Landlords and small workshops need to bill the energy used by one tenant or one machine on a three-phase, four-wire supply. They need a three-phase energy meter that clips on a DIN rail in a distribution board and carries the load current itself. An electrician fits it once; after that it is only read. The reader must see the running total and which phase is missing, without touching anything. A remote counter takes a two-wire pulse, isolated from the mains. One wire seal must secure all supply connections, and the part that covers them must not get lost. Opening the metering case must leave visible damage.

We make 50,000 a year. We are a moulder and assembler of electrical installation goods. Our sheet cutting can't do holes or webs under 3 mm.

| Item | Target or limit |
|---|---|
| Supply | 3 x 220/380 V, 50 Hz, up to 40 A |
| Short-time current | 1.2 kA for half a cycle |
| Accuracy | class 1, including the half-wave test of IEC 62053-21 |
| Phase loss | keeps counting on any one phase |
| Register | no rollover within a year at full load |
| Own loss | at most 4 W |
| Room temperature | up to 55 °C |
| Rail | EN 60715 TH35-7.5, lips 1 mm |
| Width | at most 126 mm (seven modules) |
| Height | at most 95 mm |
| Depth in front of the rail | at most 70 mm |
| Front part | at most 45 mm high, for a 46 mm board window |
| Mass | at most 650 g |
| Wires | eight, 2.5 to 16 mm², each holding a 100 N pull |
| Hand pull down on the front | 50 N |
| Release from the rail | screwdriver, at most 30 N |
| Insulation | class II, no earth; 4 kV AC, 6 kV impulse |
| Touch | IP20 with the connections uncovered |

## Design

**Forty amps through a seven-module box**

Full load is 3 x 220 V x 40 A = 26.4 kW. A year of that is 26.4 x 8760 = 231,000 kWh, so the register needs six whole digits. I add one decimal.

The first choice is how to sense the current. Shunts are small, but each would sit at its own phase's potential, so three channels would need isolating from each other. A current transformer isolates by itself. Each phase enters one terminal, runs through a copper U-link and leaves by the next terminal. The link is the transformer's single primary turn. With 2000 secondary turns, 40 A becomes 20 mA.

The half-wave test decides the core. Its half waves are those of a 40 A sine, so they peak at 40 x √2 = 56.6 A and have a mean of 56.6/π = 18 A. Round a mean path of 40 mm that is 450 A/m. A ring with a permeability of 60,000 would need 34 T to follow it, so it saturates. A ring of 2200 needs only 1.2 T, and amorphous iron takes about 1.5 T. Its innermost layers, on a path of 30 mm, would need 1.7 T and saturate, so the half-wave test must show that the rest suffice. I wind over both: 3 mm of nanocrystalline ribbon for a small phase error, and 5 mm of amorphous ribbon that keeps working under direct current.

The link is 4 mm tinned copper, 12.6 mm², so 3.2 A/mm². Its 77 mm have 0.11 mΩ and lose 0.17 W at 40 A. The half cycle of 1.2 kA warms it by about half a kelvin.

**Eight wires under one seal**

Inlets at the top and outlets at the bottom would make straight current paths, but they need two covers and two seals. One row along the bottom needs one of each. Eight terminals at 13 mm pitch make a block 104 mm wide, which leaves the lower corners for case screws and the pulse terminal.

Each terminal is a 10 x 14 x 24 mm brass block with a 6.5 mm bore. Two M5 screws press the wire on the bore's wall. At 2 N m a screw pushes with about 2/(0.2 x 0.005) = 2000 N, so friction far exceeds the 100 N pull. The eight blocks weigh about 170 g, a third of the meter, so I don't make them longer than the bore and the link's socket need. They are sawn from bar, drilled, tapped and tinned.

The blocks stand in a carrier of PBT-GF30 V0, each in its own pocket, which also takes the screwdriver's torque. Each pair of screws lies down an insulating well. The front cover forms a deck over the wells, with a 5.9 mm hole at each screw. A 5.5 mm blade passes; a finger and the 6.5 mm screw head don't.

**A cover that opens past the nose**

A loose cover gets lost, so it is hinged. The nose stands 10.5 mm further forward than the cover, so a hinge at the cover's own top corner would let it open only until it met the nose's underside. I put the pivot inside the sides of the nose, 5 mm behind its face, and reach it with two goosenecks. The cover then swings 190° and lies on the nose while the electrician works. The pins are coiled spring pins pushed outwards from inside the nose into blind eyes, so they can't be driven out once the case is shut. Their friction holds the cover open, and two moulded fingers click it shut.

The sealing wire enters a 2 x 7 mm slot in the cover, runs down at 45° through a tunnel in a lug of the front cover, over a 2 x 2 mm bar and out at the bottom. The tunnel keeps it away from the live screws.

**Holding on to the rail**

Two fixed hooks, each 12 mm long, hang on the upper lip. A 50 N pull at the nose acts 61 mm in front of the rail, so with the load at their 3 mm tips the hooks hold 50 x 61/32 = 95 N, 48 N each. The 2.9 mm thick root then sees about 9 MPa, which is low for PC-ABS.

Below is a sliding latch. A moulded spring arm would save a piece, but plastic under standing load creeps, and the meter stays up for years. So the latch is acetal with a stainless coil spring: 0.7 mm wire, 4.8 mm outside, nine coils, about 3.4 N/mm. With about 7 N at rest, the 3 mm stroke ends at 7 + 3 x 3.4 = 17 N. Barbs keep the latch captive.

**Case, boards and display**

The base and both covers are injection moulded in PC-ABS V0, mostly 2 mm thick, with slides for the hooks, wire entries and hinge pockets. Four tapping screws close the case from the back. Two moulded plugs are cemented over the upper ones and come out only in pieces.

The main board lies over the transformers. The display board stands 15 mm in front of it on nylon spacers, joined by a ten-way connector. Each phase has its own capacitor dropper feeding a common supply, so one phase can run the meter. A mains transformer would take room I don't have. Three lamps show the phases and a fourth the pulses. Lamps at 6 mm pitch with 3 mm holes leave 3 mm webs between them in the nameplate, just what our cutting allows. The holes also stay 3 mm below its upper edge; level with the top of the bezel's opening, they would keep only 1.5 mm of film there. The nameplate is laminated into the back of a clear polycarbonate window, which is welded behind the bezel.

Bought in: the LCD, lamps, connector pair, spacers, hinge pins, tag screws and tapping screws.

**Order of assembly**

1. Wind each pair of cores, set it in its cup and pot it.
2. Thread each link through its transformer and solder it into two terminals. A cooled jaw grips the 9 mm of bare leg between terminal and cup, so the heat stays out of the potting. Join the neutral pair with a shorter bar.
3. Push the terminals into the carrier; fit the clamp screws and the voltage leads.
4. Slide the latch into the base, add its spring, then seat the terminal block.
5. Solder the leads to the main board, screw it down, and add spacers and display board.
6. Pin the terminal cover to the front cover from inside and weld in the window.
7. Screw the case shut from the back, test it and cement the plugs.

**Check against the brief**

- Supply, 40 A: link at 3.2 A/mm²; temperature rise to be tested.
- 1.2 kA: met in the link by the heat sum; the soldered and clamped joints are to be tested.
- Accuracy: to be tested. I estimate 1.1% low in the half-wave test.
- One phase alone: to be tested. The estimate is thin, 36 mA available against 32 needed at 176 V, and must be redone for capacitors at the low end of their tolerance; if it falls short, they must be larger.
- Register: met, 999,999 kWh is 37,900 h at full load.
- Own loss: estimated at 2.9 W, 1.6 in the voltage circuits and 1.3 in the current paths; to be tested.
- 55 °C: to be tested. The supply's Zener diodes are the hottest parts and have little margin. Their heat with all three phases on has to be worked out before release, with the largest capacitors; stouter diodes are the remedy.
- Rail: met, a 35.4 mm recess with slots tapering from 1.3 to 1.1 mm.
- Width: met at nominal size only. The body is 125 mm, but the cover's grips reach exactly 126, so the moulds must run on the low side.
- Height: met, 86 mm, and 88.7 with the latch drawn.
- Depth in front of the rail: met with the cover shut, 61 mm. Open for wiring, the cover stands out to about 76.
- Front part: 37.5 mm, met for board plates at least 51.5 mm in front of the rail.
- Mass: met, about 550 g.
- Wires: bore and clamping force suit; the 100 N pull is to be tested.
- Hand pull of 50 N: met at the hooks, but missed at the terminal cover, where a slanting pull may break a gooseneck. A pull at one end of the nose loads mostly one hook, which still sees under 20 MPa.
- Release: met by calculation, 17 N plus friction.
- Insulation: missed for the 6 kV impulse while a clamp screw can be backed right out of its thread; the rest is to be tested.
- Touch: the screw holes are 5.9 mm and the wire entries 8 mm, both too small for a finger; to be confirmed with the test finger.
- Pulse output and seals: provided; the output's isolation is to be tested.

Weak spots, and what must change:

- The shoulders stand 51.5 mm in front of the rail, so a board plate set closer, such as at 44 mm, won't fit. How far out do the plates of your boards stand?
- A clamp screw at the open bore lies 7.5 mm below the deck's face, but one backed right out of its thread rises to 2.5 mm. That position doesn't have the air gap that the impulse level asks for. Each screw must be made captive at the open bore; the stop has to be worked out and may add a step to the assembly.
- On a 35 mm rail the sloping catch overlaps the lower lip by only about 0.9 mm. Lifting the front loads it, so that pull needs a test.
- A 50 N pull straight down on one corner of the terminal cover puts nearly 50 MPa in one gooseneck, close to what PC-ABS takes. A slanting pull may break it. The goosenecks must be made stouter, by an amount to be worked out for that pull, which takes room beside the window.

To the buyer: the model that follows doesn't yet have the captive screws or the stouter goosenecks. Both hold up its release, and so do the sums still owed on the supply's capacitors and Zener diodes. The order for display boards and nameplates must wait for the goosenecks too, because the display board and the window clear their pockets by less than 1 mm.

design.py (build123d, millimetres) builds the pieces and their assembly, and ends with product, the parts list, where each made piece names the folder of its shop programs. Its other words: bodies: what moves as one, the first standing still; joins: how the copies of a body hold; joints: a tree, each at 0 in the pose drawn; after: joints that move first; holds_by: the pair that keeps a setting, or hand, or load; flexible: thin and springy; stops: copies that meet at the end of a range; followers: pushed along until they touch; springs: their two ends; order: each copy with the way it comes from, and how far; show: about six seconds of the product at work; stands: false if it is held, hung or bolted down; mounted: what a wall, door or bench holds; in_place: wound, tied or threaded where it sits; limbs: a latch, tab or flap that bends as part of its piece; carries: the load of its use; yearly: how many are made in a year; spec: the ratings, loads, sizes and flows of such a product; tools: tool points with their payload; harnesses: wires and cables with their ends, holds and runs, cut to length.

FILE: design.py
"""Three-phase DIN rail kWh meter, 3 x 220/380 V, 10(40) A. The case's seam lies at y = 0."""
from math import radians, tan

from build123d import *


# Case
WIDTH, HEIGHT, DEPTH = 125, 86, 39
WALL, DRAFT, EDGE, GAP = 2, 0.6, 1.4, 0.3
HALF, MID, SLOPE = WIDTH / 2, HEIGHT / 2, tan(radians(DRAFT))
LIP, LIP_PLAY, SIDE = 1.15, 0.2, 2.5  # the overlap at the seam
NOSE_Y, NOSE_HEIGHT = -26, 37.5  # DIN 43880: at most 45 high, centred on the rail
NOSE_LOW, NOSE_TOP = MID - NOSE_HEIGHT / 2, MID + NOSE_HEIGHT / 2
BROW_Y, SHOULDER_Y, CHIN_Y, SKIRT_Y, CREASE = -12.5, -16.5, -15.5, -11, 1
PILOT, CLEAR = 2.4, 3.2  # holes for 2.9 tapping screws
LOW_SCREW, LOW_SEAT_Y, TOP_SCREW, TOP_SEAT_Y, POST = (57, 5.5), 10, (55.5, 79), 3, 6.2
CASE_SCREWS = [(LOW_SCREW, LOW_SEAT_Y), (TOP_SCREW, TOP_SEAT_Y)]
WELL_WALL, PLUG_DEPTH = 1.3, 4  # the screws' wells, and the maker's seal in the upper two

# Foot for the EN 60715 TH35-7.5 rail, whose lips are 1 thick
RAIL_Y, RECESS, RAIL_SLOT, RAIL_LEAD = 35, 35.4, 1.3, (3, 1.5)
HOOK_LENGTH, HOOK_REACH, CATCH_REACH, WEDGE = 12, 3, 2.2, 3.4
CATCH_RAMP = 2.4  # it starts below the recess's lower edge, so that the widest rail lands on it
RAIL_LOW, RAIL_TOP = MID - RECESS / 2, MID + RECESS / 2
FLOOR_Y = RAIL_Y - WALL

# Rail latch
STROKE, PLAY, TAIL_SLOT, TAIL_Z, SCOOP = 3, 0.2, (7, 2), 3.4, (9, 8, 4.3)
LATCH_W, FLANGE_W, FLANGE_T, ARM_T, BARB = 12, 18, 1.9, 2.2, 0.8
BARB_Z, ARM_ROOT_Z, STOP_Z = 6.3, 17, 23
SPRING_D, SPRING_WIRE, SPRING_LENGTH, SPRING_Z, MANDREL = 4.8, 0.7, 13, 8, (2, 1.1, 6)

# Window, nameplate, display and lamps
OPENING, BEVEL = (110, 27), 1.3
PANE, PANE_CORNER, PANE_T, PANE_RIM = (113, 32.6), 1.5, 2, 1.2  # behind the bezel
PLATE, FILM = (110.4, 30), 0.5
PANE_Y = NOSE_Y + WALL
PLATE_Y = PANE_Y + PANE_T + FILM
LCD_AT, LCD_VIEW, LCD_GLASS, LCD_T = (-25.8, 38.7), (45.5, 12), (49.5, 16), 2.8
LCD_PINS, LCD_ROWS, LCD_STAND, GRID = 9, 16.5, 0.7, 2.54
LED_D, LED_Z, LED_PITCH, PHASE_LED_X, PULSE_LED_X = 3, 53.5, 6, 18.5, 46.5  # 3 of film stays above the nameplate's holes
LEDS = [(PHASE_LED_X + k * LED_PITCH, LED_Z) for k in (-1, 0, 1)] + [(PULSE_LED_X, LED_Z)]

# Terminal cover
NECK_BACK_Y, NECK_TOP, NECK_LEG, NECK_X, NECK_ROOT = -11, 31.7, 4, 59.3, 5
PIVOT_Y, PIVOT_Z, SWING = -21, 26.3, 190
PIN_D, PIN_LENGTH, EYE_DEPTH = 1.5, 5, 2  # the pins are pushed from inside the nose into blind eyes, out of reach from outside
PIN_FREE, PIN_WALL = 1.7, 0.2  # the coiled pin springs into nose and eye, and its friction holds the cover open
RELIEF = 2  # a straight bevel on the pocket's front edge lets the open cover lie flat on the nose
ARCH_R, ARCH_Z, ARCH_Y, SEAL_SLOT, SEAL_Z = 16, -4.2, -9.8, (2, 7), 5.8
GRIP, GRIP_Z = (0.5, 5, 10.5), 8
SPINE, SPINE_Z, SPINE_Y = (100, 1.4), 22.5, -6
FINGER, FINGER_AT, FINGER_Y, RAMP = (1.3, 5), (59.45, 11.5), -10.3, 0.8  # the detents, which hold on flat faces at 45 degrees
BEAD_AT, BEAD_Y, BEAD_DEPTH = (59.3, 14), -8.5, 1.5
LUG_W, LUG_TOP, LUG_BAR = 5, 10.8, 2  # the sealing lug behind the slot
LUG_Y, SLOT_LOW, SLOT_TOP = ARCH_Y + WALL + GAP, SEAL_Z - SEAL_SLOT[1] / 2, SEAL_Z + SEAL_SLOT[1] / 2

# Terminals for 2.5 to 16 mm2 (IEC 60999)
PITCH, TERMINAL, TERMINAL_Y, TERMINAL_Z = 13, (10, 14, 24), 12, 6.5
BORE, BORE_DEPTH, CLAMP_WALL, CLAMP_Z, CLAMP_PITCH = 6.5, 14, 5, 4, 7
CLAMP_D, THREAD, SHANK, HEAD, SLOT, TIP = 5, 0.8, 12, (6.5, 2.5), (1.3, 1.4), 1
CLAMP_TRAVEL, CHIMNEY, CHIMNEY_WALL, CARRIER_WALL, BARRIER, ENTRY = 6.1, 7.3, 1.2, 1.5, 3, 7
TERMINAL_STOP, DRIVER_HOLE = 8, 5.9  # the hole passes a 1.0 x 5.5 blade, but neither a screw's head nor a finger
DECK_Y = TERMINAL_Y - SHANK - HEAD[1] - 0.5  # a screw runs out of its thread before its head meets the deck
TAG_SCREW, TAG_HEAD, TAG_T, TAG_Z, TAG_HOLE = (3, 5), (5.6, 2.4), 0.8, 27, (2.5, 6.2)  # for a voltage lead's ring tag
WIRE_Y, TERMINAL_TOP = TERMINAL_Y + CLAMP_WALL + BORE / 2, TERMINAL_Z + TERMINAL[2]
POLES = [(k - 3.5) * PITCH for k in range(8)]
PAIRS = [x + PITCH / 2 for x in POLES[::2]]
CLAMPS = [(x, TERMINAL_Z + CLAMP_Z + k * CLAMP_PITCH) for x in POLES for k in (0, 1)]
INLETS = POLES[::2]
CHIMNEY_Z = TERMINAL_Z + CLAMP_Z + CLAMP_PITCH / 2
CARRIER_Y = TERMINAL_Y + TERMINAL[1] + PLAY / 2 + CARRIER_WALL

# Links and 2000:1 current transformers
LINK_D, SOCKET_D, SOCKET, LINK_LEG, BRIDGE_LEG = 4, 4.1, 6, 28.5, 9.5
LINK_Y, LINK_Z = WIRE_Y + 1.5, TERMINAL_TOP - SOCKET
CT_Z, CUP, CUP_BORE, CUP_WALL, POT_Z = 39.5, (21, 13), 4.2, 1, 12.6  # 9 of bare leg under the cup takes the soldering jig's cooled jaw
CORE, CORE_H, DC_CORE_H, BUILD, OUTER_BUILD, LEAD_OUT = (9.4, 16), 3, 5, 1.3, 0.9, 6.4
CT_X = POLES[1:6:2]

# Boards
BOARD_T, BOARD_CORNER, MAIN_Y, SPACER = 1.6, 1, 2, (6, 15)
LEAD_PAD, SENSOR_PAD = (-2.5, 54), (11.8, 57.5)
BOARD_X, MAIN_Z, DISPLAY_Z = 59.6, (26.8, 83), (27.5, 59)
MAIN_NOTCH, DISPLAY_NOTCH, TONGUE = (51.5, 75), (56.3, 34.5), (51.9, 15)
STACK_SCREW, BOARD_SCREW, PILLAR = (54.5, MID), (54.5, 65), 7.4
PULSE_AT = (55.8, 20.5)  # the pulse output's terminal, IEC 62053-31
HEADER_AT, HEADER_PINS, HEADER_T, SOCKET_H = (22, 30.5), 10, 2.5, 8.5
DISPLAY_Y = MAIN_Y - BOARD_T - SPACER[1]

FORWARD, BACKWARD = Rot(90, 0, 0), Rot(-90, 0, 0)
ON_BASE = (Align.CENTER, Align.CENTER, Align.MIN)
CUT = Mode.SUBTRACT


def both(*spots):
    """Each (x, z) and its mirror image."""
    return [(s * x, z) for x, z in spots for s in (-1, 1)]


def pad(spots, size, y0, y1, draft=DRAFT, corner=0):
    """Pads or pockets at (x, z) spots that narrow from y0 to y1; size is a diameter, (wide, high) or a list of corners."""
    way = 1 if y1 < y0 else -1
    with BuildPart() as pads:
        with BuildSketch(Plane((0, y0, 0), (way, 0, 0), (0, -way, 0))):
            with Locations([(way * x, z) for x, z in spots]):
                if isinstance(size, list):
                    Polygon(*[(way * x, z) for x, z in size], align=None)
                elif not isinstance(size, tuple):
                    Circle(size / 2)
                elif 2 * corner == size[0]:
                    SlotOverall(size[1], size[0], rotation=90)
                else:
                    RectangleRounded(*size, corner) if corner else Rectangle(*size)
        extrude(amount=abs(y1 - y0), taper=draft)
    return pads.part


def across(points, x0, x1, draft=0):
    """An outline of (y, z) or (y, z, radius) corners, drawn out from x0 to x1."""
    with BuildPart() as prism:
        with BuildSketch(Plane.YZ.offset(x0)) as outline:
            Polygon(*[p[:2] for p in points], align=None)
            for y, z, radius in (p for p in points if len(p) == 3):
                fillet(outline.vertices().sort_by_distance((y, z, 0))[0], radius)
        extrude(amount=abs(x1 - x0), dir=(x1 - x0, 0, 0), taper=draft)
    return prism.part


def paired(part):
    """A feature of the right side with its mirror image."""
    return [part, part.mirror(Plane.YZ)]


def envelope(inset, y1, corner=0):
    """The drafted block of the case from the seam to y1."""
    return pad([(0, MID)], (WIDTH - 2 * inset, HEIGHT - 2 * inset), 0, y1, corner=corner)


def drilled(d, depth):
    """A blind hole up the Z axis, with the drill's point."""
    with BuildPart() as hole:
        Cylinder(d / 2, depth, align=ON_BASE)
        with Locations((0, 0, depth)):
            Cone(d / 2, 0, d / 2 * tan(radians(31)), align=ON_BASE)
    return hole.part


def well(spots, wall, y0, y1):
    """The wells of a pair of case screws, less wall all round."""
    size = 2 * (HALF - abs(spots[0][0])) - WALL
    return pad(spots, (size - 2 * wall,) * 2, y0, y1, corner=size / 3 - wall)


def hook_slot():
    """The room for the rail's upper lip behind a fixed hook, with its lead-in."""
    y, z = RAIL_Y + RAIL_SLOT, RAIL_TOP - HOOK_REACH
    return across([(RAIL_Y, z - WALL), (y + 1, z - WALL), (y + 1, z - GAP), (y, z + 0.7), (y - PLAY, RAIL_TOP), (RAIL_Y, RAIL_TOP)], HALF - HOOK_LENGTH - 1, HALF + 1, -DRAFT)


def guide_windows():
    """The openings under the latch's upper guide lips."""
    wide, high = (FLANGE_W - LATCH_W) / 2 + GAP, STOP_Z - ARM_ROOT_Z + GAP
    return pad(both((FLANGE_W / 2 + PLAY - wide / 2, STOP_Z - high / 2)), (wide, high), FLOOR_Y - 1, RAIL_Y + FLANGE_T + 2 * PLAY)


def scoop(wall):
    """The ramp on which a screwdriver reaches the latch's tail, with wall added."""
    wide, y, high = SCOOP[0] + 2 * wall, RAIL_Y - SCOOP[1], SCOOP[2]
    return across([(y, -1), (y, wall * 1.1), (RAIL_Y, high + wall * 1.1), (RAIL_Y, -1)], -wide, wide) & pad([(0, 0)], (wide, 4 * high), RAIL_Y, y)


def make_base():
    inner_y, rib, pillars = DEPTH - WALL / 2, 1.7, both(STACK_SCREW, BOARD_SCREW)
    with BuildPart() as base:
        add(envelope(0, DEPTH, EDGE))
        add(envelope(WALL, DEPTH - WALL, EDGE), mode=CUT)
        fillet(base.edges().filter_by(lambda e: e.center().Y > DEPTH - WALL - GAP), EDGE / 2)
        add(envelope(LIP, WALL + PLAY, EDGE / 2), mode=CUT)
        # Floor, raised over the rail, the latch and its spring
        add(pad([(0, MID)], (WIDTH - WALL - 1, RECESS + 2 * WALL), inner_y, FLOOR_Y))
        add(pad([(0, RAIL_LOW / 2)], (FLANGE_W + 2 * (BARB + GAP + WALL), RAIL_LOW - WALL), inner_y, FLOOR_Y))
        add(pad([(0, SPRING_Z + SPRING_LENGTH / 2)], (SPRING_D + 2 * WALL, SPRING_LENGTH + 2 * WALL), RAIL_Y, FLOOR_Y - SPRING_D / 2))
        add(scoop(WALL) & envelope(WALL / 2, RAIL_Y - 1))
        # Seats for the carrier, stops for the terminals, cradles for the transformers
        add(pad([(x, 5) for x in POLES], (rib, 8), inner_y, CARRIER_Y))
        add(pad([(x, TERMINAL_TOP + TERMINAL_STOP / 2 - 2) for x in POLES], (WALL, TERMINAL_STOP + 5), RAIL_Y, CARRIER_Y))
        add(pad([(x, TERMINAL_TOP + PLAY + TERMINAL_STOP / 2) for x in POLES], (WALL, TERMINAL_STOP), CARRIER_Y, LINK_Y + LINK_D / 2 + GAP))
        add(pad([(x, CT_Z + CUP[1] / 2) for x in CT_X], (CUP[0] + 1, rib), RAIL_Y, LINK_Y + CUP[0] / 3))
        with Locations([(x, LINK_Y, CT_Z) for x in CT_X]):
            Cylinder(CUP[0] / 2 + GAP, CUP[1], align=ON_BASE, mode=CUT)
        # Pillars for the boards, and a rest under the pulse terminal
        add(pad(pillars, PILLAR, inner_y, MAIN_Y))
        add(pad(both(*[(HALF - 3.5, z) for x, z in (STACK_SCREW, BOARD_SCREW)]), (4.6, WALL + PLAY), inner_y, MAIN_Y + 1))
        add(pad([(HALF - 3.5, NOSE_LOW + 0.5)], (4.6, WALL + PLAY), inner_y, MAIN_Y))
        add(pad(pillars, PILOT, MAIN_Y, MAIN_Y + 10), mode=CUT)
        add(pad(pillars, PILLAR - 3, DEPTH, MAIN_Y + 12), mode=CUT)
        # Wells for the case screws
        for spot, y in CASE_SCREWS:
            add(well(both(spot), 0, DEPTH - WALL, y))
            add(well(both(spot), WELL_WALL, DEPTH, y + WALL), mode=CUT)
            add(pad(both(spot), CLEAR, y, y + WALL, 0), mode=CUT)
        # EN 60715 TH35 recess with a fixed hook at each end and a bevelled lower edge
        add(pad([(0, MID - HOOK_REACH / 2)], (WIDTH + 2, RECESS - HOOK_REACH), RAIL_Y, DEPTH, -DRAFT), mode=CUT)
        add(pad([(0, RAIL_TOP - HOOK_REACH)], (WIDTH - 2 * HOOK_LENGTH, 2 * HOOK_REACH), RAIL_Y, DEPTH, -DRAFT), mode=CUT)
        add(paired(hook_slot()), mode=CUT)
        add(paired(across([(DEPTH - RAIL_LEAD[0], RAIL_LOW + GAP), (DEPTH, RAIL_LOW - RAIL_LEAD[1]), (DEPTH, RAIL_LOW + GAP)], FLANGE_W, HALF)), mode=CUT)
        # Guide for the latch: track, room for the barbs, slots under the lips, trough for the spring
        end = BARB_Z - STROKE
        add(pad([(0, RAIL_LOW / 2)], (LATCH_W + 2 * PLAY, RAIL_LOW + 2), RAIL_Y, DEPTH, -DRAFT), mode=CUT)
        add(pad([(0, (end + ARM_ROOT_Z) / 2)], (FLANGE_W + 2 * (BARB + GAP), ARM_ROOT_Z - end), RAIL_Y, DEPTH, -DRAFT), mode=CUT)
        add(pad([(0, end / 2)], (FLANGE_W + 2 * PLAY, end + 1), RAIL_Y, RAIL_Y + FLANGE_T + 2 * PLAY, 0), mode=CUT)
        add([guide_windows(), scoop(0)], mode=CUT)
        with Locations((0, RAIL_Y, SPRING_Z)):
            Cylinder(SPRING_D / 2 + PLAY, SPRING_LENGTH + 0.5, align=ON_BASE, mode=CUT)
        # Wire entries
        with Locations([(x, WIRE_Y, 0) for x in POLES]):
            Cylinder(ENTRY / 2 + 0.5, WALL + 0.5, align=ON_BASE, mode=CUT)
    return base.part


def neck_pocket():
    """The pocket in the nose's side for a gooseneck, with the pin's hole, which runs on as a groove in the nose's floor."""
    back, front, top = NECK_BACK_Y + GAP, PIVOT_Y - NECK_LEG / 2 - GAP, NECK_TOP + GAP
    with BuildPart() as pocket:
        add(across([(back, NOSE_LOW - 2), (back, top, 3), (front, top, 2), (front, NOSE_LOW + RELIEF),
                    (front - RELIEF - 2, NOSE_LOW - 2)], NECK_X - GAP, HALF + 1, -DRAFT))
        with Locations(Plane.YZ.offset(NECK_X - 2 * PIN_LENGTH + 1)), Locations((PIVOT_Y, PIVOT_Z)):
            Cylinder(PIN_D / 2, 2 * PIN_LENGTH, align=ON_BASE)
    return pocket.part


def nose_room(inset):
    """The front cover's body, less inset all round."""
    low, top, rise = NOSE_LOW + inset, NOSE_TOP - inset, SLOPE * (SHOULDER_Y - NOSE_Y)
    outline = [(0, low), (NOSE_Y + inset, low - SLOPE * (NOSE_Y + inset)), (NOSE_Y + inset, top - rise), (SHOULDER_Y + inset, top, CREASE + inset), (BROW_Y + inset, HEIGHT), (0, HEIGHT)]
    return envelope(inset and SIDE, NOSE_Y) & across(outline, -HALF, HALF)


def seal_way():
    """The tunnel in the lug. A straight wire runs from the cover's slot down at 45 degrees, over the lug's bar and out of the bottom."""
    bar = LUG_Y + LUG_BAR
    return across([(LUG_Y - 1, SLOT_LOW), (bar, SLOT_LOW), (bar, -1), (0, -1), (0, SLOT_LOW - 0.5), (LUG_Y + 1, SLOT_TOP), (LUG_Y - 1, SLOT_TOP)], -SEAL_SLOT[0] / 2, SEAL_SLOT[0] / 2)


def make_front_cover():
    deck_x, deck_low = TONGUE[0] - GAP, CLAMPS[0][1] - CHIMNEY / 2 - CHIMNEY_WALL - GAP
    x, z = FINGER[0] / 2, FINGER[1] / 2
    with BuildPart() as cover:
        add(nose_room(0))
        crease = cover.edges().filter_by(Axis.X).sort_by_distance((0, SHOULDER_Y, NOSE_TOP))[:2]
        front = [e for e in cover.edges() if e.center().Y < -1 and e not in crease]
        fillet([e for e in front if e.center().Z > NOSE_LOW + 1 or e.center().Y < NOSE_Y + 1], EDGE)
        add(nose_room(WALL), mode=CUT)
        # Bevelled opening
        add(pad([(0, MID)], tuple(s + 2 * BEVEL for s in OPENING), NOSE_Y, NOSE_Y + BEVEL, 45, BEVEL + 0.8), mode=CUT)
        add(pad([(0, MID)], OPENING, NOSE_Y, PANE_Y, 0, 0.8), mode=CUT)
        # Lip and apron
        rim = (WIDTH - 2 * (LIP + LIP_PLAY), HEIGHT - 2 * (LIP + LIP_PLAY))
        add(pad([(0, MID)], rim, 0, WALL, corner=EDGE / 2))
        add(pad([(0, (NOSE_LOW + WALL + HEIGHT - SIDE) / 2)], (WIDTH - 2 * SIDE, HEIGHT - NOSE_LOW - SIDE - WALL), 0, WALL, 0), mode=CUT)
        # Raised deck over the clamp screws, with a round hole for the driver at each, and the sealing lug
        add(pad([(0, (deck_low + NOSE_LOW) / 2)], (2 * deck_x, NOSE_LOW - deck_low + 3), 0, DECK_Y - WALL, corner=WALL))
        add(pad([(0, (GAP + LUG_TOP) / 2)], (LUG_W, LUG_TOP - GAP), 0, LUG_Y))
        add(pad([(0, (deck_low + NOSE_LOW) / 2)], (2 * (deck_x - LIP), NOSE_LOW - deck_low), WALL, DECK_Y, corner=1), mode=CUT)
        add(pad([(0, deck_low)], (LUG_W - 1, 4.5), DECK_Y, 0))
        add([pad(CLAMPS, DRIVER_HOLE, DECK_Y, DECK_Y - WALL, 0), seal_way()], mode=CUT)
        # Way for the board's tongue, with a barrier toward the neutral terminal
        add(pad([((TONGUE[0] - GAP + HALF - SIDE) / 2, TONGUE[1] - GAP + 6)], (HALF - SIDE - TONGUE[0] + GAP, 12), 0, WALL, 0), mode=CUT)
        add(pad([(deck_x - LIP / 2, TONGUE[1] + 4)], (LIP, 12), WALL, WALL + BARRIER, 0))
        # Posts for the case screws
        add(pad(both(LOW_SCREW), POST, WALL, LOW_SEAT_Y))
        add(pad(both(TOP_SCREW), POST, BROW_Y + 0.5, TOP_SEAT_Y))
        add(pad(both((HALF - 3.3, TOP_SCREW[1])), (3.6, 1.5), BROW_Y + 0.5, 0))
        add(pad(both(LOW_SCREW), PILOT, LOW_SEAT_Y, WALL - 0.5), mode=CUT)
        add(pad(both(TOP_SCREW), PILOT, TOP_SEAT_Y, BROW_Y + WALL), mode=CUT)
        # Pockets of the hinge
        add(pad(both((NECK_X - 0.25, (NOSE_LOW + NECK_TOP + 3) / 2)), (4.7, NECK_TOP - NOSE_LOW + 1), NOSE_Y + 1, NECK_BACK_Y + WALL))
        add(paired(neck_pocket()), mode=CUT)
        # Detent fingers
        add(paired(pad([FINGER_AT], [(-x, -z), (x, -z), (x, z - RAMP), (x - RAMP, z), (-x, z)], 0, FINGER_Y)))
        chamfer([e for e in cover.edges() if abs(e.center().Y - FINGER_Y) < 0.01 and abs(e.center().X) > FINGER_AT[0] + x / 2 and e.center().Z < NOSE_LOW - 5], 2 * PLAY)
    return cover.part


def skirt_room(inset, top=NOSE_LOW - GAP):
    """The terminal cover's body up to top, less inset all round."""
    lean = (CHIN_Y - SKIRT_Y) / (NOSE_LOW - GAP)
    return envelope(inset, NOSE_Y) & across([(0, 0), (SKIRT_Y + inset, 0), (SKIRT_Y + inset + lean * top, top), (0, top)], -HALF, HALF)


def neck_side():
    """What lies outside the drafted inner face of the right gooseneck."""
    return pad([(NECK_X + 20, NOSE_LOW)], (40, 40), 0, NOSE_Y)


def eye():
    """The blind hole in the right gooseneck."""
    return Pos(NECK_X, PIVOT_Y, PIVOT_Z) * Rot(0, 90, 0) * drilled(PIN_D, EYE_DEPTH)


def wire_notches():
    """The way out for the pulse wires and the room for the sealing lug."""
    return [pad([(PULSE_AT[0], 1)], (6, 4), 0, -4.5), pad([(0, 1)], (LUG_W + 2 * GAP, 4), 0, ARCH_Y + WALL)]


def make_terminal_cover():
    top, front, inner = NOSE_LOW - GAP, PIVOT_Y - NECK_LEG / 2, PIVOT_Y + NECK_LEG / 2
    tip, throat = PIVOT_Z - NECK_LEG / 2, NECK_TOP - 3
    with BuildPart() as neck:
        add(across([(NECK_BACK_Y, top), (NECK_BACK_Y, NECK_TOP, 4), (front, NECK_TOP, 2), (front, tip, 1.9), (inner, tip, 1.9),
                    (inner, throat, 1.6), (CHIN_Y, throat, 1.6), (CHIN_Y, top)], NECK_X, HALF))
        # Its root runs on inside the cover's corner
        add(across([(NECK_BACK_Y, top), (CHIN_Y + 1, top), (CHIN_Y + 2.5, top - NECK_ROOT), (NECK_BACK_Y, top - NECK_ROOT)], NECK_X, HALF - 1))
        add(envelope(0, NOSE_Y), mode=Mode.INTERSECT)
        add(neck_side(), mode=Mode.INTERSECT)
        add(eye(), mode=CUT)
    with BuildPart() as bead:
        add(pad([BEAD_AT], [(0, 0), (BEAD_DEPTH, -BEAD_DEPTH), (BEAD_DEPTH, BEAD_DEPTH + 1), (0, 0.4)], CHIN_Y + 3, BEAD_Y))
        extrude(bead.faces().sort_by(Axis.Y)[-1], WALL, dir=(0.6, 0.8, 0))
    with BuildPart() as cover:
        add(skirt_room(0))
        fillet([e for e in cover.edges() if e.center().Y < -1 and e.center().Z < top - 1], EDGE)
        add(skirt_room(WALL, NOSE_LOW), mode=CUT)
        add(paired(neck.part))
        # Arched recess with the slot for the sealing wire
        add(pad([(0, ARCH_Z)], 2 * (ARCH_R + 0.5), ARCH_Y + WALL, CHIN_Y, -20) & skirt_room(WALL / 2))
        add(pad([(0, ARCH_Z)], 2 * (ARCH_R - 1), ARCH_Y, CHIN_Y, -20), mode=CUT)
        add(pad([(0, SEAL_Z)], SEAL_SLOT, ARCH_Y, ARCH_Y + WALL, 0, SEAL_SLOT[0] / 2), mode=CUT)
        add(pad([(0, SEAL_Z - 1.5)], (SEAL_SLOT[0], SEAL_SLOT[1] - 3), ARCH_Y, ARCH_Y + WALL, 0), mode=CUT)
        # Grips
        add(pad(both((HALF - GRIP[0], GRIP_Z)), (4 * GRIP[0], GRIP[2]), 0, -GRIP[1], 7))
        # Stiffening rib, detent beads, and notches for the pulse wires and the sealing lug
        add(pad([(0, SPINE_Z)], SPINE, CHIN_Y + 1, SPINE_Y))
        add(paired(bead.part))
        add(wire_notches(), mode=CUT)
    return cover.part


def make_window():
    with BuildPart() as window:
        with BuildSketch():
            RectangleRounded(*PANE, PANE_CORNER)
        extrude(amount=PANE_T + FILM)
        # Pocket for the nameplate
        with BuildSketch():
            RectangleRounded(PANE[0] - 2 * PANE_RIM, PANE[1] - 2 * PANE_RIM, 0.5)
        extrude(amount=FILM, mode=CUT)
    return window.part


def make_nameplate():
    with BuildPart() as plate:
        with BuildSketch():
            RectangleRounded(*PLATE, PANE_CORNER)
            with Locations((LCD_AT[0], LCD_AT[1] - MID)):
                Rectangle(*LCD_VIEW, mode=CUT)
            with Locations([(x, z - MID) for x, z in LEDS]):
                Circle(LED_D / 2, mode=CUT)
        extrude(amount=FILM)
    return plate.part


def make_latch():
    front, back, tip = RAIL_Y + PLAY, DEPTH - 0.1, RAIL_LOW + CATCH_REACH
    side, slit = FLANGE_W / 2, (FLANGE_W - LATCH_W) / 2 - ARM_T
    with BuildPart() as latch:
        # Body, with the ramp and the sloping catch that wedges the TH35 rail's lower lip against the recess's floor
        add(across([(front, GAP), (back, GAP), (back, tip - CATCH_RAMP), (back - CATCH_RAMP, tip), (RAIL_Y + RAIL_SLOT, tip), (front, tip - WEDGE)], -LATCH_W / 2, LATCH_W / 2))
        add(pad([(0, MID + GAP)], (LATCH_W, 2 * MID), front, back), mode=Mode.INTERSECT)
        # Flanges and barbed arms
        with BuildSketch(Plane.XZ.offset(-front)):
            Polygon((LATCH_W / 2 - 1, GAP), (side, GAP), (side, BARB_Z - slit), (LATCH_W / 2 - 1, BARB_Z - slit), align=None)
            Polygon((side - ARM_T, BARB_Z), (side + BARB, BARB_Z), (side + BARB, BARB_Z + 0.6), (side, BARB_Z + 3), (side, STOP_Z),
                    (LATCH_W / 2 - 1, STOP_Z), (LATCH_W / 2 - 1, ARM_ROOT_Z), (side - ARM_T, ARM_ROOT_Z), align=None)
            mirror(about=Plane.YZ)
        extrude(amount=-FLANGE_T)
        # Window for the spring, a mandrel that keeps it in, slot for a screwdriver
        add(pad([(0, SPRING_Z + SPRING_LENGTH / 2 - 0.5)], (SPRING_D + 2 * PLAY, SPRING_LENGTH + 1), front, back, -DRAFT), mode=CUT)
        add(pad([(0, SPRING_Z + SPRING_LENGTH - MANDREL[2] / 2)], (MANDREL[0], MANDREL[2] + 1), front, front + MANDREL[1], 0))
        add(pad([(0, TAIL_Z)], TAIL_SLOT, front, back, -DRAFT), mode=CUT)
    return latch.part


def ring(bore, d, height, z=0):
    with BuildPart() as tube:
        with BuildSketch(Plane.XY.offset(z)):
            Circle(d / 2)
            Circle(bore / 2, mode=CUT)
        extrude(amount=height)
    return tube.part


def make_spring():
    return ring(SPRING_D - 2 * SPRING_WIRE, SPRING_D, SPRING_LENGTH)


def chimneys(wall, y0, y1, draft):
    """The wells round each pair of clamp screws, with wall added."""
    wide = CHIMNEY + 2 * wall
    return pad([(x, CHIMNEY_Z) for x in POLES], (wide, wide + CLAMP_PITCH), y0, y1, draft, wide / 2)


def tag_notches():
    """The room for a ring tag and its screw on each inlet terminal."""
    wide, high = TAG_HEAD[0] + 1.4, 20
    return pad([(x, TAG_Z + (high - wide) / 2) for x in INLETS], (wide, high), TERMINAL_Y - WALL, TERMINAL_Y + 1, corner=wide / 2)


def make_carrier():
    pocket, middle = (TERMINAL[0] + PLAY, TERMINAL[1] + PLAY), TERMINAL_Y + TERMINAL[1] / 2
    floor = TERMINAL_Z - WALL
    with BuildPart() as carrier:
        with BuildSketch(Plane.XY.offset(floor)):
            with Locations((0, middle)):
                RectangleRounded(7 * PITCH + pocket[0] + 2 * CARRIER_WALL, pocket[1] + 2 * CARRIER_WALL, 1)
        extrude(amount=TERMINAL_TOP + BARRIER - floor, taper=DRAFT)
        add(chimneys(CHIMNEY_WALL, TERMINAL_Y - 1, DECK_Y, DRAFT))
        # Pockets, with notches for the base's stops and the ring tags
        with BuildSketch(Plane.XY.offset(TERMINAL_Z)):
            with Locations([(x, middle) for x in POLES]):
                Rectangle(*pocket)
        extrude(amount=TERMINAL[2] + BARRIER, taper=-DRAFT, mode=CUT)
        with Locations([(x, CARRIER_Y - 1, TERMINAL_TOP) for x in POLES]):
            Box(3, 4, BARRIER, align=ON_BASE, mode=CUT)
        add([chimneys(0, DECK_Y, TERMINAL_Y + 1, DRAFT), tag_notches()], mode=CUT)
        # Funnels for the wires
        with Locations([(x, WIRE_Y, WALL + PLAY) for x in POLES]):
            Cylinder(ENTRY / 2 + CARRIER_WALL, floor - WALL, align=ON_BASE)
            Cone(ENTRY / 2 + 0.5, BORE / 2, TERMINAL_Z - WALL - PLAY, align=ON_BASE, mode=CUT)
    return carrier.part


def make_terminal():
    """The wire's bore runs up the Z axis, and the screws come from -Y."""
    with BuildPart() as terminal:
        with Locations((0, TERMINAL_Y + TERMINAL[1] / 2 - WIRE_Y, 0)):
            Box(*TERMINAL, align=ON_BASE)
        add(drilled(BORE, BORE_DEPTH), mode=CUT)
        add(pad([(0, CLAMP_Z + k * CLAMP_PITCH) for k in (0, 1)], CLAMP_D, TERMINAL_Y - WIRE_Y, 0, 0), mode=CUT)
        # Blind socket for the link, and the thread for a ring tag
        add(Pos(0, LINK_Y - WIRE_Y, TERMINAL[2]) * Rot(180, 0, 0) * drilled(SOCKET_D, SOCKET), mode=CUT)
        add(Pos(0, TERMINAL_Y - WIRE_Y, TAG_Z - TERMINAL_Z) * BACKWARD * drilled(*TAG_HOLE), mode=CUT)
        add(pad([(0, TAG_Z - TERMINAL_Z)], TAG_SCREW[0], TERMINAL_Y - WIRE_Y, TERMINAL_Y - WIRE_Y + TAG_SCREW[1], 0), mode=CUT)
    return terminal.part


def make_clamp_screw():
    with BuildPart() as screw:
        Cylinder(HEAD[0] / 2, HEAD[1], align=ON_BASE)
        with Locations((0, 0, -SHANK)):
            Cylinder(CLAMP_D / 2, SHANK, align=ON_BASE)
        chamfer(screw.edges().sort_by(Axis.Z)[0], TIP)
        with Locations((0, 0, HEAD[1])):
            Box(HEAD[0], SLOT[0], 2 * SLOT[1], mode=CUT)
    return screw.part


def u_bar(leg):
    with BuildPart() as bar:
        with BuildLine(Plane.XZ):
            Line((-PITCH / 2, 0), (-PITCH / 2, leg))
            ThreePointArc((-PITCH / 2, leg), (0, leg + PITCH / 2), (PITCH / 2, leg))
            Line((PITCH / 2, leg), (PITCH / 2, 0))
        with BuildSketch(), Locations((-PITCH / 2, 0)):
            Circle(LINK_D / 2)
        sweep()
    return bar.part


def make_phase_link():
    return u_bar(LINK_LEG)


def make_neutral_bridge():
    return u_bar(BRIDGE_LEG)


def cup_room(top):
    """The ring-shaped room in the transformer's cup, filled to top."""
    lean, r0, r1 = SLOPE * (top - CUP_WALL), CUP_BORE / 2 + CUP_WALL + 0.1, CUP[0] / 2 - CUP_WALL - 0.1
    with BuildPart() as room:
        with BuildSketch(Plane.XZ):
            Polygon((r0, CUP_WALL), (r1, CUP_WALL), (r1 + lean, top), (r0 - lean, top), align=None)
        revolve()
    return room.part


def make_ct_cup():
    lean = SLOPE * CUP[1]
    with BuildPart() as cup:
        with BuildSketch(Plane.XZ):
            Polygon((CUP_BORE / 2 + lean, 0), (CUP[0] / 2 - lean, 0), (CUP[0] / 2, CUP[1]), (CUP_BORE / 2, CUP[1]), align=None)
        revolve()
        add(cup_room(CUP[1]), mode=CUT)
    return cup.part


def make_ct_core():
    return ring(*CORE, CORE_H, CUP_WALL + BUILD + DC_CORE_H)


def make_ct_dc_core():  # a second ring of low permeability, which a half-wave load can't saturate
    return ring(*CORE, DC_CORE_H, CUP_WALL + BUILD)


def make_ct_winding():
    with BuildPart() as winding:
        add(ring(CORE[0] - 2 * BUILD, CORE[1] + 2 * OUTER_BUILD, CORE_H + DC_CORE_H + 2 * BUILD, CUP_WALL))
        add([make_ct_core(), make_ct_dc_core()], mode=CUT)
        # The two ends are led out here through the potting; they are among the harnesses
        with Locations((LEAD_OUT, 0, CUP_WALL + CORE_H + DC_CORE_H)):
            Cylinder(0.5, CUP[1], align=ON_BASE, mode=CUT)
    return winding.part


def make_ct_potting():
    with BuildPart() as potting:
        add(cup_room(POT_Z))
        add([make_ct_winding(), make_ct_core(), make_ct_dc_core()], mode=CUT)
    return potting.part


HEADER_HOLES = [(HEADER_AT[0] + (k - (HEADER_PINS - 1) / 2) * GRID, HEADER_AT[1]) for k in range(HEADER_PINS)]
LCD_HOLES = [(LCD_AT[0] + (k - (LCD_PINS - 1) / 2) * GRID, LCD_AT[1] + s * LCD_ROWS / 2) for s in (-1, 1) for k in range(LCD_PINS)]
MAIN_OUTLINE = [(-BOARD_X, MAIN_Z[0]), (TONGUE[0], MAIN_Z[0]), TONGUE, (BOARD_X, TONGUE[1]), (BOARD_X, MAIN_NOTCH[1]), MAIN_NOTCH,
                (MAIN_NOTCH[0], MAIN_Z[1]), (-MAIN_NOTCH[0], MAIN_Z[1]), (-MAIN_NOTCH[0], MAIN_NOTCH[1]), (-BOARD_X, MAIN_NOTCH[1])]
DISPLAY_SIDE = [(DISPLAY_NOTCH[0], DISPLAY_Z[0]), DISPLAY_NOTCH, (BOARD_X, DISPLAY_NOTCH[1]), (BOARD_X, DISPLAY_Z[1])]
DISPLAY_OUTLINE = DISPLAY_SIDE + [(-x, z) for x, z in DISPLAY_SIDE[::-1]]


def bare_board(outline, screws, leads, up):
    """A board from (x, z) points; up is 1 if its parts face the front, -1 if they face the back."""
    with BuildPart() as board:
        with BuildSketch() as shape:
            Polygon(*[(x, up * z) for x, z in outline[::up]], align=None)
            fillet(shape.vertices(), BOARD_CORNER)
            for spots, d in ((screws, CLEAR), (leads, 1)):
                with Locations([(x, up * z) for x, z in spots]):
                    Circle(d / 2, mode=CUT)
        extrude(amount=BOARD_T)
    return board.part


def make_main_board():
    return bare_board(MAIN_OUTLINE, both(STACK_SCREW, BOARD_SCREW), HEADER_HOLES, -1)


def make_display_board():
    return bare_board(DISPLAY_OUTLINE, both(STACK_SCREW), HEADER_HOLES + LCD_HOLES + [(x + s * GRID / 2, z) for x, z in LEDS for s in (-1, 1)], 1)


def make_lcd():
    with BuildPart() as lcd:
        with Locations((0, 0, LCD_STAND)):
            Box(*LCD_GLASS, LCD_T, align=ON_BASE)
        with Locations((0, 0, -3)), GridLocations(GRID, LCD_ROWS, LCD_PINS, 2):
            Box(0.5, 0.6, 3 + LCD_STAND + LCD_T / 2, align=ON_BASE)
    return lcd.part


def make_led():
    with BuildPart() as led:
        Cylinder(LED_D / 2, 5.16, align=ON_BASE)
        fillet(led.edges().sort_by(Axis.Z)[-1], LED_D / 2 - 0.01)
        Cylinder(1.9, 1, align=ON_BASE)
        with Locations((0, 0, -2)), GridLocations(GRID, 0, 2, 1):
            Box(0.5, 0.5, 4)
    return led.part


def make_header():
    with BuildPart() as header:
        Box(HEADER_PINS * GRID, HEADER_T, HEADER_T, align=ON_BASE)
        with Locations((0, 0, -3)), GridLocations(GRID, 0, HEADER_PINS, 1):
            Box(0.64, 0.64, SPACER[1], align=ON_BASE)
    return header.part


def make_socket():
    with BuildPart() as socket:
        Box(HEADER_PINS * GRID, HEADER_T, SOCKET_H, align=ON_BASE)
        with Locations((0, 0, -3)), GridLocations(GRID, 0, HEADER_PINS, 1):
            Box(0.64, 0.4, 3, align=ON_BASE)
        with Locations((0, 0, 2)), GridLocations(GRID, 0, HEADER_PINS, 1):
            Box(0.64, 0.64, SOCKET_H, align=ON_BASE, mode=CUT)
    return socket.part


def make_spacer():
    return ring(CLEAR, *SPACER)


def make_hinge_pin():
    return ring(PIN_FREE - 2 * PIN_WALL, PIN_FREE, PIN_LENGTH)


def make_seal_plug():
    with BuildPart() as plug:
        add(well([TOP_SCREW], WELL_WALL, DEPTH, DEPTH - PLUG_DEPTH))
        add(well([TOP_SCREW], 2 * WELL_WALL, DEPTH - PLUG_DEPTH, DEPTH - WELL_WALL), mode=CUT)
    return plug.part


def make_tag_screw():
    with BuildPart() as screw:
        Cylinder(TAG_HEAD[0] / 2, TAG_HEAD[1], align=ON_BASE)
        fillet(screw.edges().sort_by(Axis.Z)[-1], TAG_HEAD[1] / 2)
        with Locations((0, 0, -TAG_SCREW[1])):
            Cylinder(TAG_SCREW[0] / 2, TAG_SCREW[1], align=ON_BASE)
    return screw.part


def make_screw(length):  # pan-head tapping screw 2.9
    with BuildPart() as screw:
        with BuildSketch(Plane.XZ):
            Polygon((0, -length), (0.3, -length), (1.45, 2.3 - length), (1.45, 0), (2.75, 0), (2.75, 1.4), (1.8, 2.4), (0, 2.4), align=None)
        revolve()
    return screw.part

if __name__ == "__main__":
    terminal, clamp, link, led, spacer, pin = make_terminal(), make_clamp_screw(), make_phase_link(), make_led(), make_spacer(), make_hinge_pin()
    cup, core, dc_core, winding, potting = make_ct_cup(), make_ct_core(), make_ct_dc_core(), make_ct_winding(), make_ct_potting()
    short_screw, long_screw, tag_screw, plug = make_screw(9.5), make_screw(25), make_tag_screw(), make_seal_plug()
    cts, face_y, back_y = [Pos(x, LINK_Y, CT_Z) for x in CT_X], DISPLAY_Y - BOARD_T, MAIN_Y - BOARD_T
    assembly = Compound(children=[
        Location() * make_base(),  # Base-1
        Location() * make_front_cover(),  # Front cover-1
        Location() * make_terminal_cover(),  # Terminal cover-1
        *[Pos(s * (NECK_X + EYE_DEPTH), PIVOT_Y, PIVOT_Z) * Rot(0, -90 * s, 0) * pin for s in (-1, 1)],  # Hinge pin
        Pos(0, PLATE_Y, MID) * FORWARD * make_window(),  # Window-1
        Pos(0, PLATE_Y, MID) * FORWARD * make_nameplate(),  # Nameplate-1
        Location() * make_latch(),  # Latch-1
        Pos(0, RAIL_Y, SPRING_Z) * make_spring(),  # Latch spring-1
        Location() * make_carrier(),  # Carrier-1
        *[Pos(x, WIRE_Y, TERMINAL_Z) * terminal for x in POLES],  # Terminal
        *[Pos(x, TERMINAL_Y + CLAMP_WALL - SHANK, z) * FORWARD * clamp for x, z in CLAMPS],  # Clamp screw
        *[Pos(x, LINK_Y, LINK_Z) * link for x in PAIRS[:3]],  # Phase link
        Pos(PAIRS[3], LINK_Y, LINK_Z) * make_neutral_bridge(),  # Neutral bridge-1
        *[Pos(x, TERMINAL_Y - TAG_T, TAG_Z) * FORWARD * tag_screw for x in INLETS],  # Tag screw
        *[place * cup for place in cts],  # CT cup
        *[place * core for place in cts],  # CT core
        *[place * dc_core for place in cts],  # CT DC core
        *[place * winding for place in cts],  # CT winding
        *[place * potting for place in cts],  # CT potting
        Pos(0, back_y, 0) * BACKWARD * make_main_board(),  # Main board-1
        Pos(HEADER_AT[0], back_y, HEADER_AT[1]) * FORWARD * make_socket(),  # Board socket-1
        Pos(0, DISPLAY_Y, 0) * FORWARD * make_display_board(),  # Display board-1
        Pos(HEADER_AT[0], DISPLAY_Y, HEADER_AT[1]) * BACKWARD * make_header(),  # Board header-1
        Pos(LCD_AT[0], face_y, LCD_AT[1]) * FORWARD * make_lcd(),  # LCD-1
        *[Pos(x, face_y, z) * FORWARD * led for x, z in LEDS],  # LED
        *[Pos(x, back_y, z) * FORWARD * spacer for x, z in both(STACK_SCREW)],  # Spacer
        *[Pos(x, face_y, z) * FORWARD * long_screw for x, z in both(STACK_SCREW)],  # Stack screw
        *[Pos(x, back_y, z) * FORWARD * short_screw for x, z in both(BOARD_SCREW)],  # Board screw
        *[Pos(x, y + WALL, z) * BACKWARD * short_screw for spot, y in CASE_SCREWS for x, z in both(spot)],  # Case screw
        *[Pos(x - TOP_SCREW[0], 0, 0) * plug for x, z in both(TOP_SCREW)],  # Seal plug
    ])

FRONT, BACK, UP, DOWN = [0, -1, 0], [0, 1, 0], [0, 0, 1], [0, 0, -1]
CASE = {"material": "PC-ABS V0", "finish": "#e4e0da plastic"}
copies = lambda name, count: [f"{name}-{k + 1}" for k in range(count)]
LEADS = [("L1", "yellow"), ("L2", "green"), ("L3", "red"), ("N>GND", "blue")]


def voltage_lead(k, net, colour):
    """From a crimped ring tag on the inlet terminal to its hole in the board, where silicone stakes its insulation to the board and the part beside it."""
    x, pad_x, z = INLETS[k - 1], PAIRS[k - 1] + LEAD_PAD[0], LEAD_PAD[1]
    return {"name": f"Voltage lead {k}", "after": "@terminal block",
            "ends": {"tag": {"on": f"Terminal-{2 * k - 1}", "by": "ring M3", "at": [x, TERMINAL_Y, TAG_Z], "out": UP, "row": FRONT},
                     "pad": {"board": "Main board-1", "ref": f"J{k}", "out": BACK}},
            "holds": {"fillet": {"by": "glue", "on": "Main board-1", "at": [pad_x, MAIN_Y + 5, z], "along": FRONT}},
            "runs": [["tag", 65, [x - 2, 13, 50], [x - 4, 23, 56], [x - 3, 27, 64], [x, 21, 61], [pad_x - 1, 14, 56], "fillet", 4, "pad"]],
            "wires": [[net, "tag.1", "pad.1", f"AWG22 600 V {colour}", 0.04]]}


def sensor_leads(k, phase):
    x = CT_X[k - 1] + LEAD_OUT
    return {"name": f"Sensor leads {phase}", "after": "@terminal block",
            "ends": {"ct": {"on": f"CT winding-{k}", "by": "lead", "at": [x, LINK_Y, CT_Z + POT_Z], "out": UP, "row": BACK, "pitch": 1.2},
                     "pads": {"board": "Main board-1", "ref": f"J{k + 4}", "out": BACK}},
            "runs": [{"via": ["ct", 70, [x, 27, 62], [x, 24, 73], [x, 16, 62], "pads"], "cover": "twisted"}],
            "wires": [[f"CTP_{phase}", "ct.1", "pads.1", "AWG26 600 V white", 0.02], [f"CTN_{phase}", "ct.2", "pads.2", "AWG26 600 V black", 0.02]]}


product = {
    "name": "Three-phase DIN rail energy meter",
    "yearly": 50000,
    "pieces": {
        "Base": {"folder": "base", **CASE},
        "Front cover": {"folder": "front_cover", **CASE},
        "Terminal cover": {"folder": "terminal_cover", **CASE},
        "Seal plug": {"folder": "seal_plug", **CASE},
        "Window": {"folder": "window", "material": "PC", "finish": "clear"},
        "Nameplate": {"folder": "nameplate", "material": "PC", "finish": "#b4bccc plastic"},
        "Latch": {"folder": "latch", "material": "acetal (POM)", "finish": "black plastic"},
        "Latch spring": {"folder": "latch_spring", "material": "stainless steel 304", "finish": "stainless steel"},
        "Carrier": {"folder": "carrier", "material": "PBT-GF30 V0", "finish": "black plastic"},
        "Terminal": {"folder": "terminal", "material": "brass C360", "finish": "tin", "threads": [
            {"male": False, "d": CLAMP_D, "pitch": THREAD, "from": [0, TERMINAL_Y - WIRE_Y, z - TERMINAL_Z], "to": [0, -BORE / 2, z - TERMINAL_Z]} for x, z in CLAMPS[:2]]},
        "Clamp screw": {"folder": "clamp_screw", "material": "bolt steel 23MnB4", "finish": "zinc steel", "threads": [
            {"male": True, "d": CLAMP_D, "pitch": THREAD, "from": [0, 0, -SHANK], "to": [0, 0, -THREAD]}]},
        "Phase link": {"folder": "phase_link", "material": "copper ETP", "finish": "tin"},
        "Neutral bridge": {"folder": "neutral_bridge", "material": "copper ETP", "finish": "tin"},
        "CT cup": {"folder": "ct_cup", "material": "PBT-GF30 V0", "finish": "black plastic"},
        "CT core": {"folder": "ct_core", "material": "nanocrystalline iron ribbon", "finish": "steel"},
        "CT DC core": {"folder": "ct_dc_core", "material": "amorphous iron ribbon", "finish": "steel"},
        "CT winding": {"folder": "ct_winding", "material": "copper winding", "finish": "copper"},
        "CT potting": {"folder": "ct_potting", "material": "cast epoxy", "finish": "black plastic"},
        "Main board": {"folder": "main_board", "material": "FR4", "finish": "green"},
        "Display board": {"folder": "display_board", "material": "FR4", "finish": "green"},
        "LCD": {"bought": "reflective TN LCD glass, 6+1 digits, 1/4 duty, 18 pins, 3 V", "material": "glass", "finish": "#776c74 plastic", "grams": 6},
        "LED": {"bought": "LED 3", "finish": "#6a1c18 plastic"},
        "Board header": {"bought": "board-to-board connector, header 10-way, 2.54 pitch, 3 A", "material": "PBT-GF30 V0", "finish": "black plastic", "grams": 0.8},
        "Board socket": {"bought": "board-to-board connector, socket 10-way, 2.54 pitch, 3 A", "material": "PBT-GF30 V0", "finish": "black plastic", "grams": 0.8},
        "Spacer": {"bought": "nylon spacer 6 x 3.2 x 15", "material": "PA6", "finish": "white plastic", "grams": 0.4},
        "Tag screw": {"bought": "ISO7045 M3x5", "finish": "zinc steel"},
        "Hinge pin": {"bought": "coiled spring pin ISO 8751 1.5 x 5, stainless", "material": "stainless steel 304", "finish": "stainless steel", "grams": 0.03, "flexible": True},
        "Stack screw": {"bought": "TAPPING 2.9x25"},
        "Board screw": {"bought": "TAPPING 2.9x9.5"},
        "Case screw": {"bought": "TAPPING 2.9x9.5"},
    },
    "bodies": {"case": [], "terminal cover": ["Terminal cover-1"], "latch": ["Latch-1"], **{f"clamp {k}": [f"Clamp screw-{k}"] for k in range(1, 17)}},
    "joins": [
        ["Window-1", "Front cover-1", "weld"],  # ultrasonic, all round the land behind the bezel
        ["Nameplate-1", "Window-1", "glue"],  # laminated flat on the pane's back
        *[[name, "Front cover-1", "press"] for name in copies("Hinge pin", 2)],  # held by their own spring
        *[[name, "Base-1", "glue"] for name in copies("Seal plug", 2)],  # solvent cement: they come out only in pieces
        # Each winding is wound on its two cores and potted in its cup; only the cup on its link is glued
        *[[f"{a}-{k}", f"{b}-{k}", "glue"] for k in (1, 2, 3)
          for a, b in (("CT winding", "CT DC core"), ("CT winding", "CT core"), ("CT potting", "CT winding"), ("CT potting", "CT cup"), ("CT cup", "Phase link"))],
        *[[name, "Display board-1", "solder"] for name in ["LCD-1", "Board header-1", *copies("LED", 4)]],
        ["Board socket-1", "Main board-1", "solder"],
        # Soft-soldered by induction, in a jig that sets the pair square and at its pitch, and whose cooled jaw grips the leg under the transformer
        *[[f"Terminal-{2 * k + end}", bar, "solder"] for k, bar in enumerate([*copies("Phase link", 3), "Neutral bridge-1"]) for end in (1, 2)],
    ],
    "joints": [
        {"name": "cover", "type": "hinge", "on": "case", "moves": "terminal cover", "at": [0, PIVOT_Y, PIVOT_Z], "axis": [-1, 0, 0], "range": [0, SWING],
         "holds_by": ["Hinge pin-1", "Terminal cover-1"]},  # both pins rub in their eyes
        {"name": "latch", "type": "slide", "on": "case", "moves": "latch", "at": [0, RAIL_Y + 1, SPRING_Z], "axis": DOWN, "range": [0, STROKE]},
        *[{"name": f"clamp {k}", "type": "screw", "on": "case", "moves": f"clamp {k}", "at": [x, TERMINAL_Y, z], "axis": BACK, "pitch": THREAD,
           "range": [0, round(360 * CLAMP_TRAVEL / THREAD)], "after": {"cover": SWING}} for k, (x, z) in enumerate(CLAMPS, 1)],
    ],
    "limbs": [{"name": name, "of": "Front cover-1", "box": [[x - 1, FINGER_Y - 1, z - 3], [x + 1, 0, z + 3]], "at": [x, 0, z], "axis": [0, 0, -s], "range": [0, 4.5]}
              for name, s, (x, z) in zip(("left detent", "right detent"), (-1, 1), both(FINGER_AT))] +
             [{"name": name, "of": "Latch-1", "box": [[x - ARM_T, RAIL_Y, BARB_Z - 0.5], [x + ARM_T, DEPTH, z]], "at": [x, RAIL_Y + 1, z], "axis": [0, s, 0], "range": [0, 4]}
              for name, s, (x, z) in zip(("left barb", "right barb"), (-1, 1), both((FLANGE_W / 2 - BARB / 2, ARM_ROOT_Z)))],
    "followers": [{"joint": name, "between": [name, "Terminal cover-1"], "toward": -1} for name in ("left detent", "right detent")],
    "stops": [{"joint": "cover", "at": 0, "between": ["Terminal cover-1", "Base-1"]}, {"joint": "cover", "at": SWING, "between": ["Terminal cover-1", "Front cover-1"]},
              {"joint": "latch", "at": 0, "between": ["Latch-1", "Base-1"]}, {"joint": "latch", "at": STROKE, "between": ["left barb", "Base-1"]}],  # both barbs stop it
    "springs": [{"copy": "Latch spring-1", "from": ["case", [0, RAIL_Y, SPRING_Z]], "to": ["latch", [0, RAIL_Y, SPRING_Z + SPRING_LENGTH]]}],
    "order": [
        *[step for k in (1, 2, 3) for step in (
            {"group": f"transformer {k}", "steps": [
                {"put": [f"CT DC core-{k}"]}, {"put": [f"CT core-{k}"], "from": UP, "travel": 5}, {"put": [f"CT winding-{k}"], "in_place": "wound"},
                {"put": [f"CT cup-{k}"], "from": DOWN, "travel": 15}, {"put": [f"CT potting-{k}"], "in_place": "poured"}]},
            {"group": f"phase {k}", "steps": [
                {"put": [f"Phase link-{k}"]}, {"put": [f"@transformer {k}"], "from": DOWN, "travel": 30},
                {"put": [f"Terminal-{2 * k - 1}", f"Terminal-{2 * k}"], "from": DOWN, "travel": 10}]})],
        {"group": "neutral", "steps": [{"put": ["Neutral bridge-1"]}, {"put": ["Terminal-7", "Terminal-8"], "from": DOWN, "travel": 10}]},
        {"group": "terminal block", "steps": [
            {"put": ["Carrier-1"]}, *[{"put": [f"@{name}"], "from": UP, "travel": 55} for name in ("neutral", "phase 3", "phase 2", "phase 1")],
            {"put": copies("Clamp screw", 16), "from": FRONT, "travel": 25}, {"put": copies("Tag screw", 4), "from": FRONT, "travel": 10}]},
        {"group": "main unit", "steps": [{"put": ["Main board-1"]}, {"put": ["Board socket-1"], "from": FRONT, "travel": 10}]},
        {"group": "display unit", "steps": [
            {"put": ["Display board-1"]}, {"put": ["Board header-1"], "from": BACK, "travel": 10}, {"put": ["LCD-1", *copies("LED", 4)], "from": FRONT, "travel": 10}]},
        {"group": "pane", "steps": [{"put": ["Window-1"]}, {"put": ["Nameplate-1"], "from": BACK, "travel": 5}]},
        {"group": "front", "steps": [
            {"put": ["Front cover-1"]}, {"put": ["Terminal cover-1"], "path": [[0, 0, -9], [0, -25, 0]]},
            *[{"put": [name], "path": [[-s * PIN_LENGTH, 0, 0], [0, 0, 8], [0, 35, 0]]} for name, s in zip(copies("Hinge pin", 2), (-1, 1))],
            {"put": ["@pane"], "from": BACK, "travel": 40}]},
        {"put": ["Base-1"]},
        {"put": ["Latch-1"], "from": DOWN, "travel": 30},
        {"put": ["Latch spring-1"], "from": BACK, "travel": 10},  # slid on to the latch's mandrel at a slant, then squeezed into its trough
        {"put": ["@terminal block"], "from": FRONT, "travel": 40},
        {"put": ["@main unit"], "from": FRONT, "travel": 30},
        {"put": copies("Board screw", 2), "from": FRONT, "travel": 15},
        {"put": copies("Spacer", 2), "from": FRONT, "travel": 15},
        {"put": ["@display unit"], "from": FRONT, "travel": 20},
        {"put": copies("Stack screw", 2), "from": FRONT, "travel": 30},
        {"put": ["@front"], "from": FRONT, "travel": 40},
        {"put": copies("Case screw", 4), "from": BACK, "travel": 40},
        {"put": copies("Seal plug", 2), "from": BACK, "travel": 10},
    ],
    "harnesses": [voltage_lead(k, *lead) for k, lead in enumerate(LEADS, 1)] + [sensor_leads(k, phase) for k, phase in enumerate("ABC", 1)],
    "show": [{"move": {"latch": STROKE}, "seconds": 0.4}, {"move": {"latch": 0}, "seconds": 0.3}, {"move": {"cover": SWING}, "seconds": 1.2},
             {"move": {f"clamp {k}": 1440 for k in range(1, 17)}, "seconds": 1.5}, {"move": {"cover": 0}, "seconds": 1.2}, {"light": True, "seconds": 1.5}],
    "carries": [{"on": ["Front cover-1"], "newtons": 50}],  # a hand's pull down on the nose
    "stands": False,
    "mounted": ["Base-1"],
    # All that the meter takes is lost in it: 1.6 W in the voltage circuits and 1.3 W in the current paths at 40 A
    "spec": {"volts": 380, "amps": 40, "hz": 50, "ka": 1.2, "bil_kv": 6, "watts": 2.9, "watts_lost": 2.9, "ip": 20, "grams": 550,
             "loads": [{"joint": "latch", "newtons": 100}, {"joint": "cover", "newtons": 50}, {"joint": "clamp 1", "newton_metres": 2}, {"on": "Terminal-1", "newtons": 100, "way": UP}],
             "mates": [["Base-1", "DIN foot"]], "swap": {"pull": FRONT, "grip": "Base-1", "release": "latch", "live": False, "tools": True}},
}
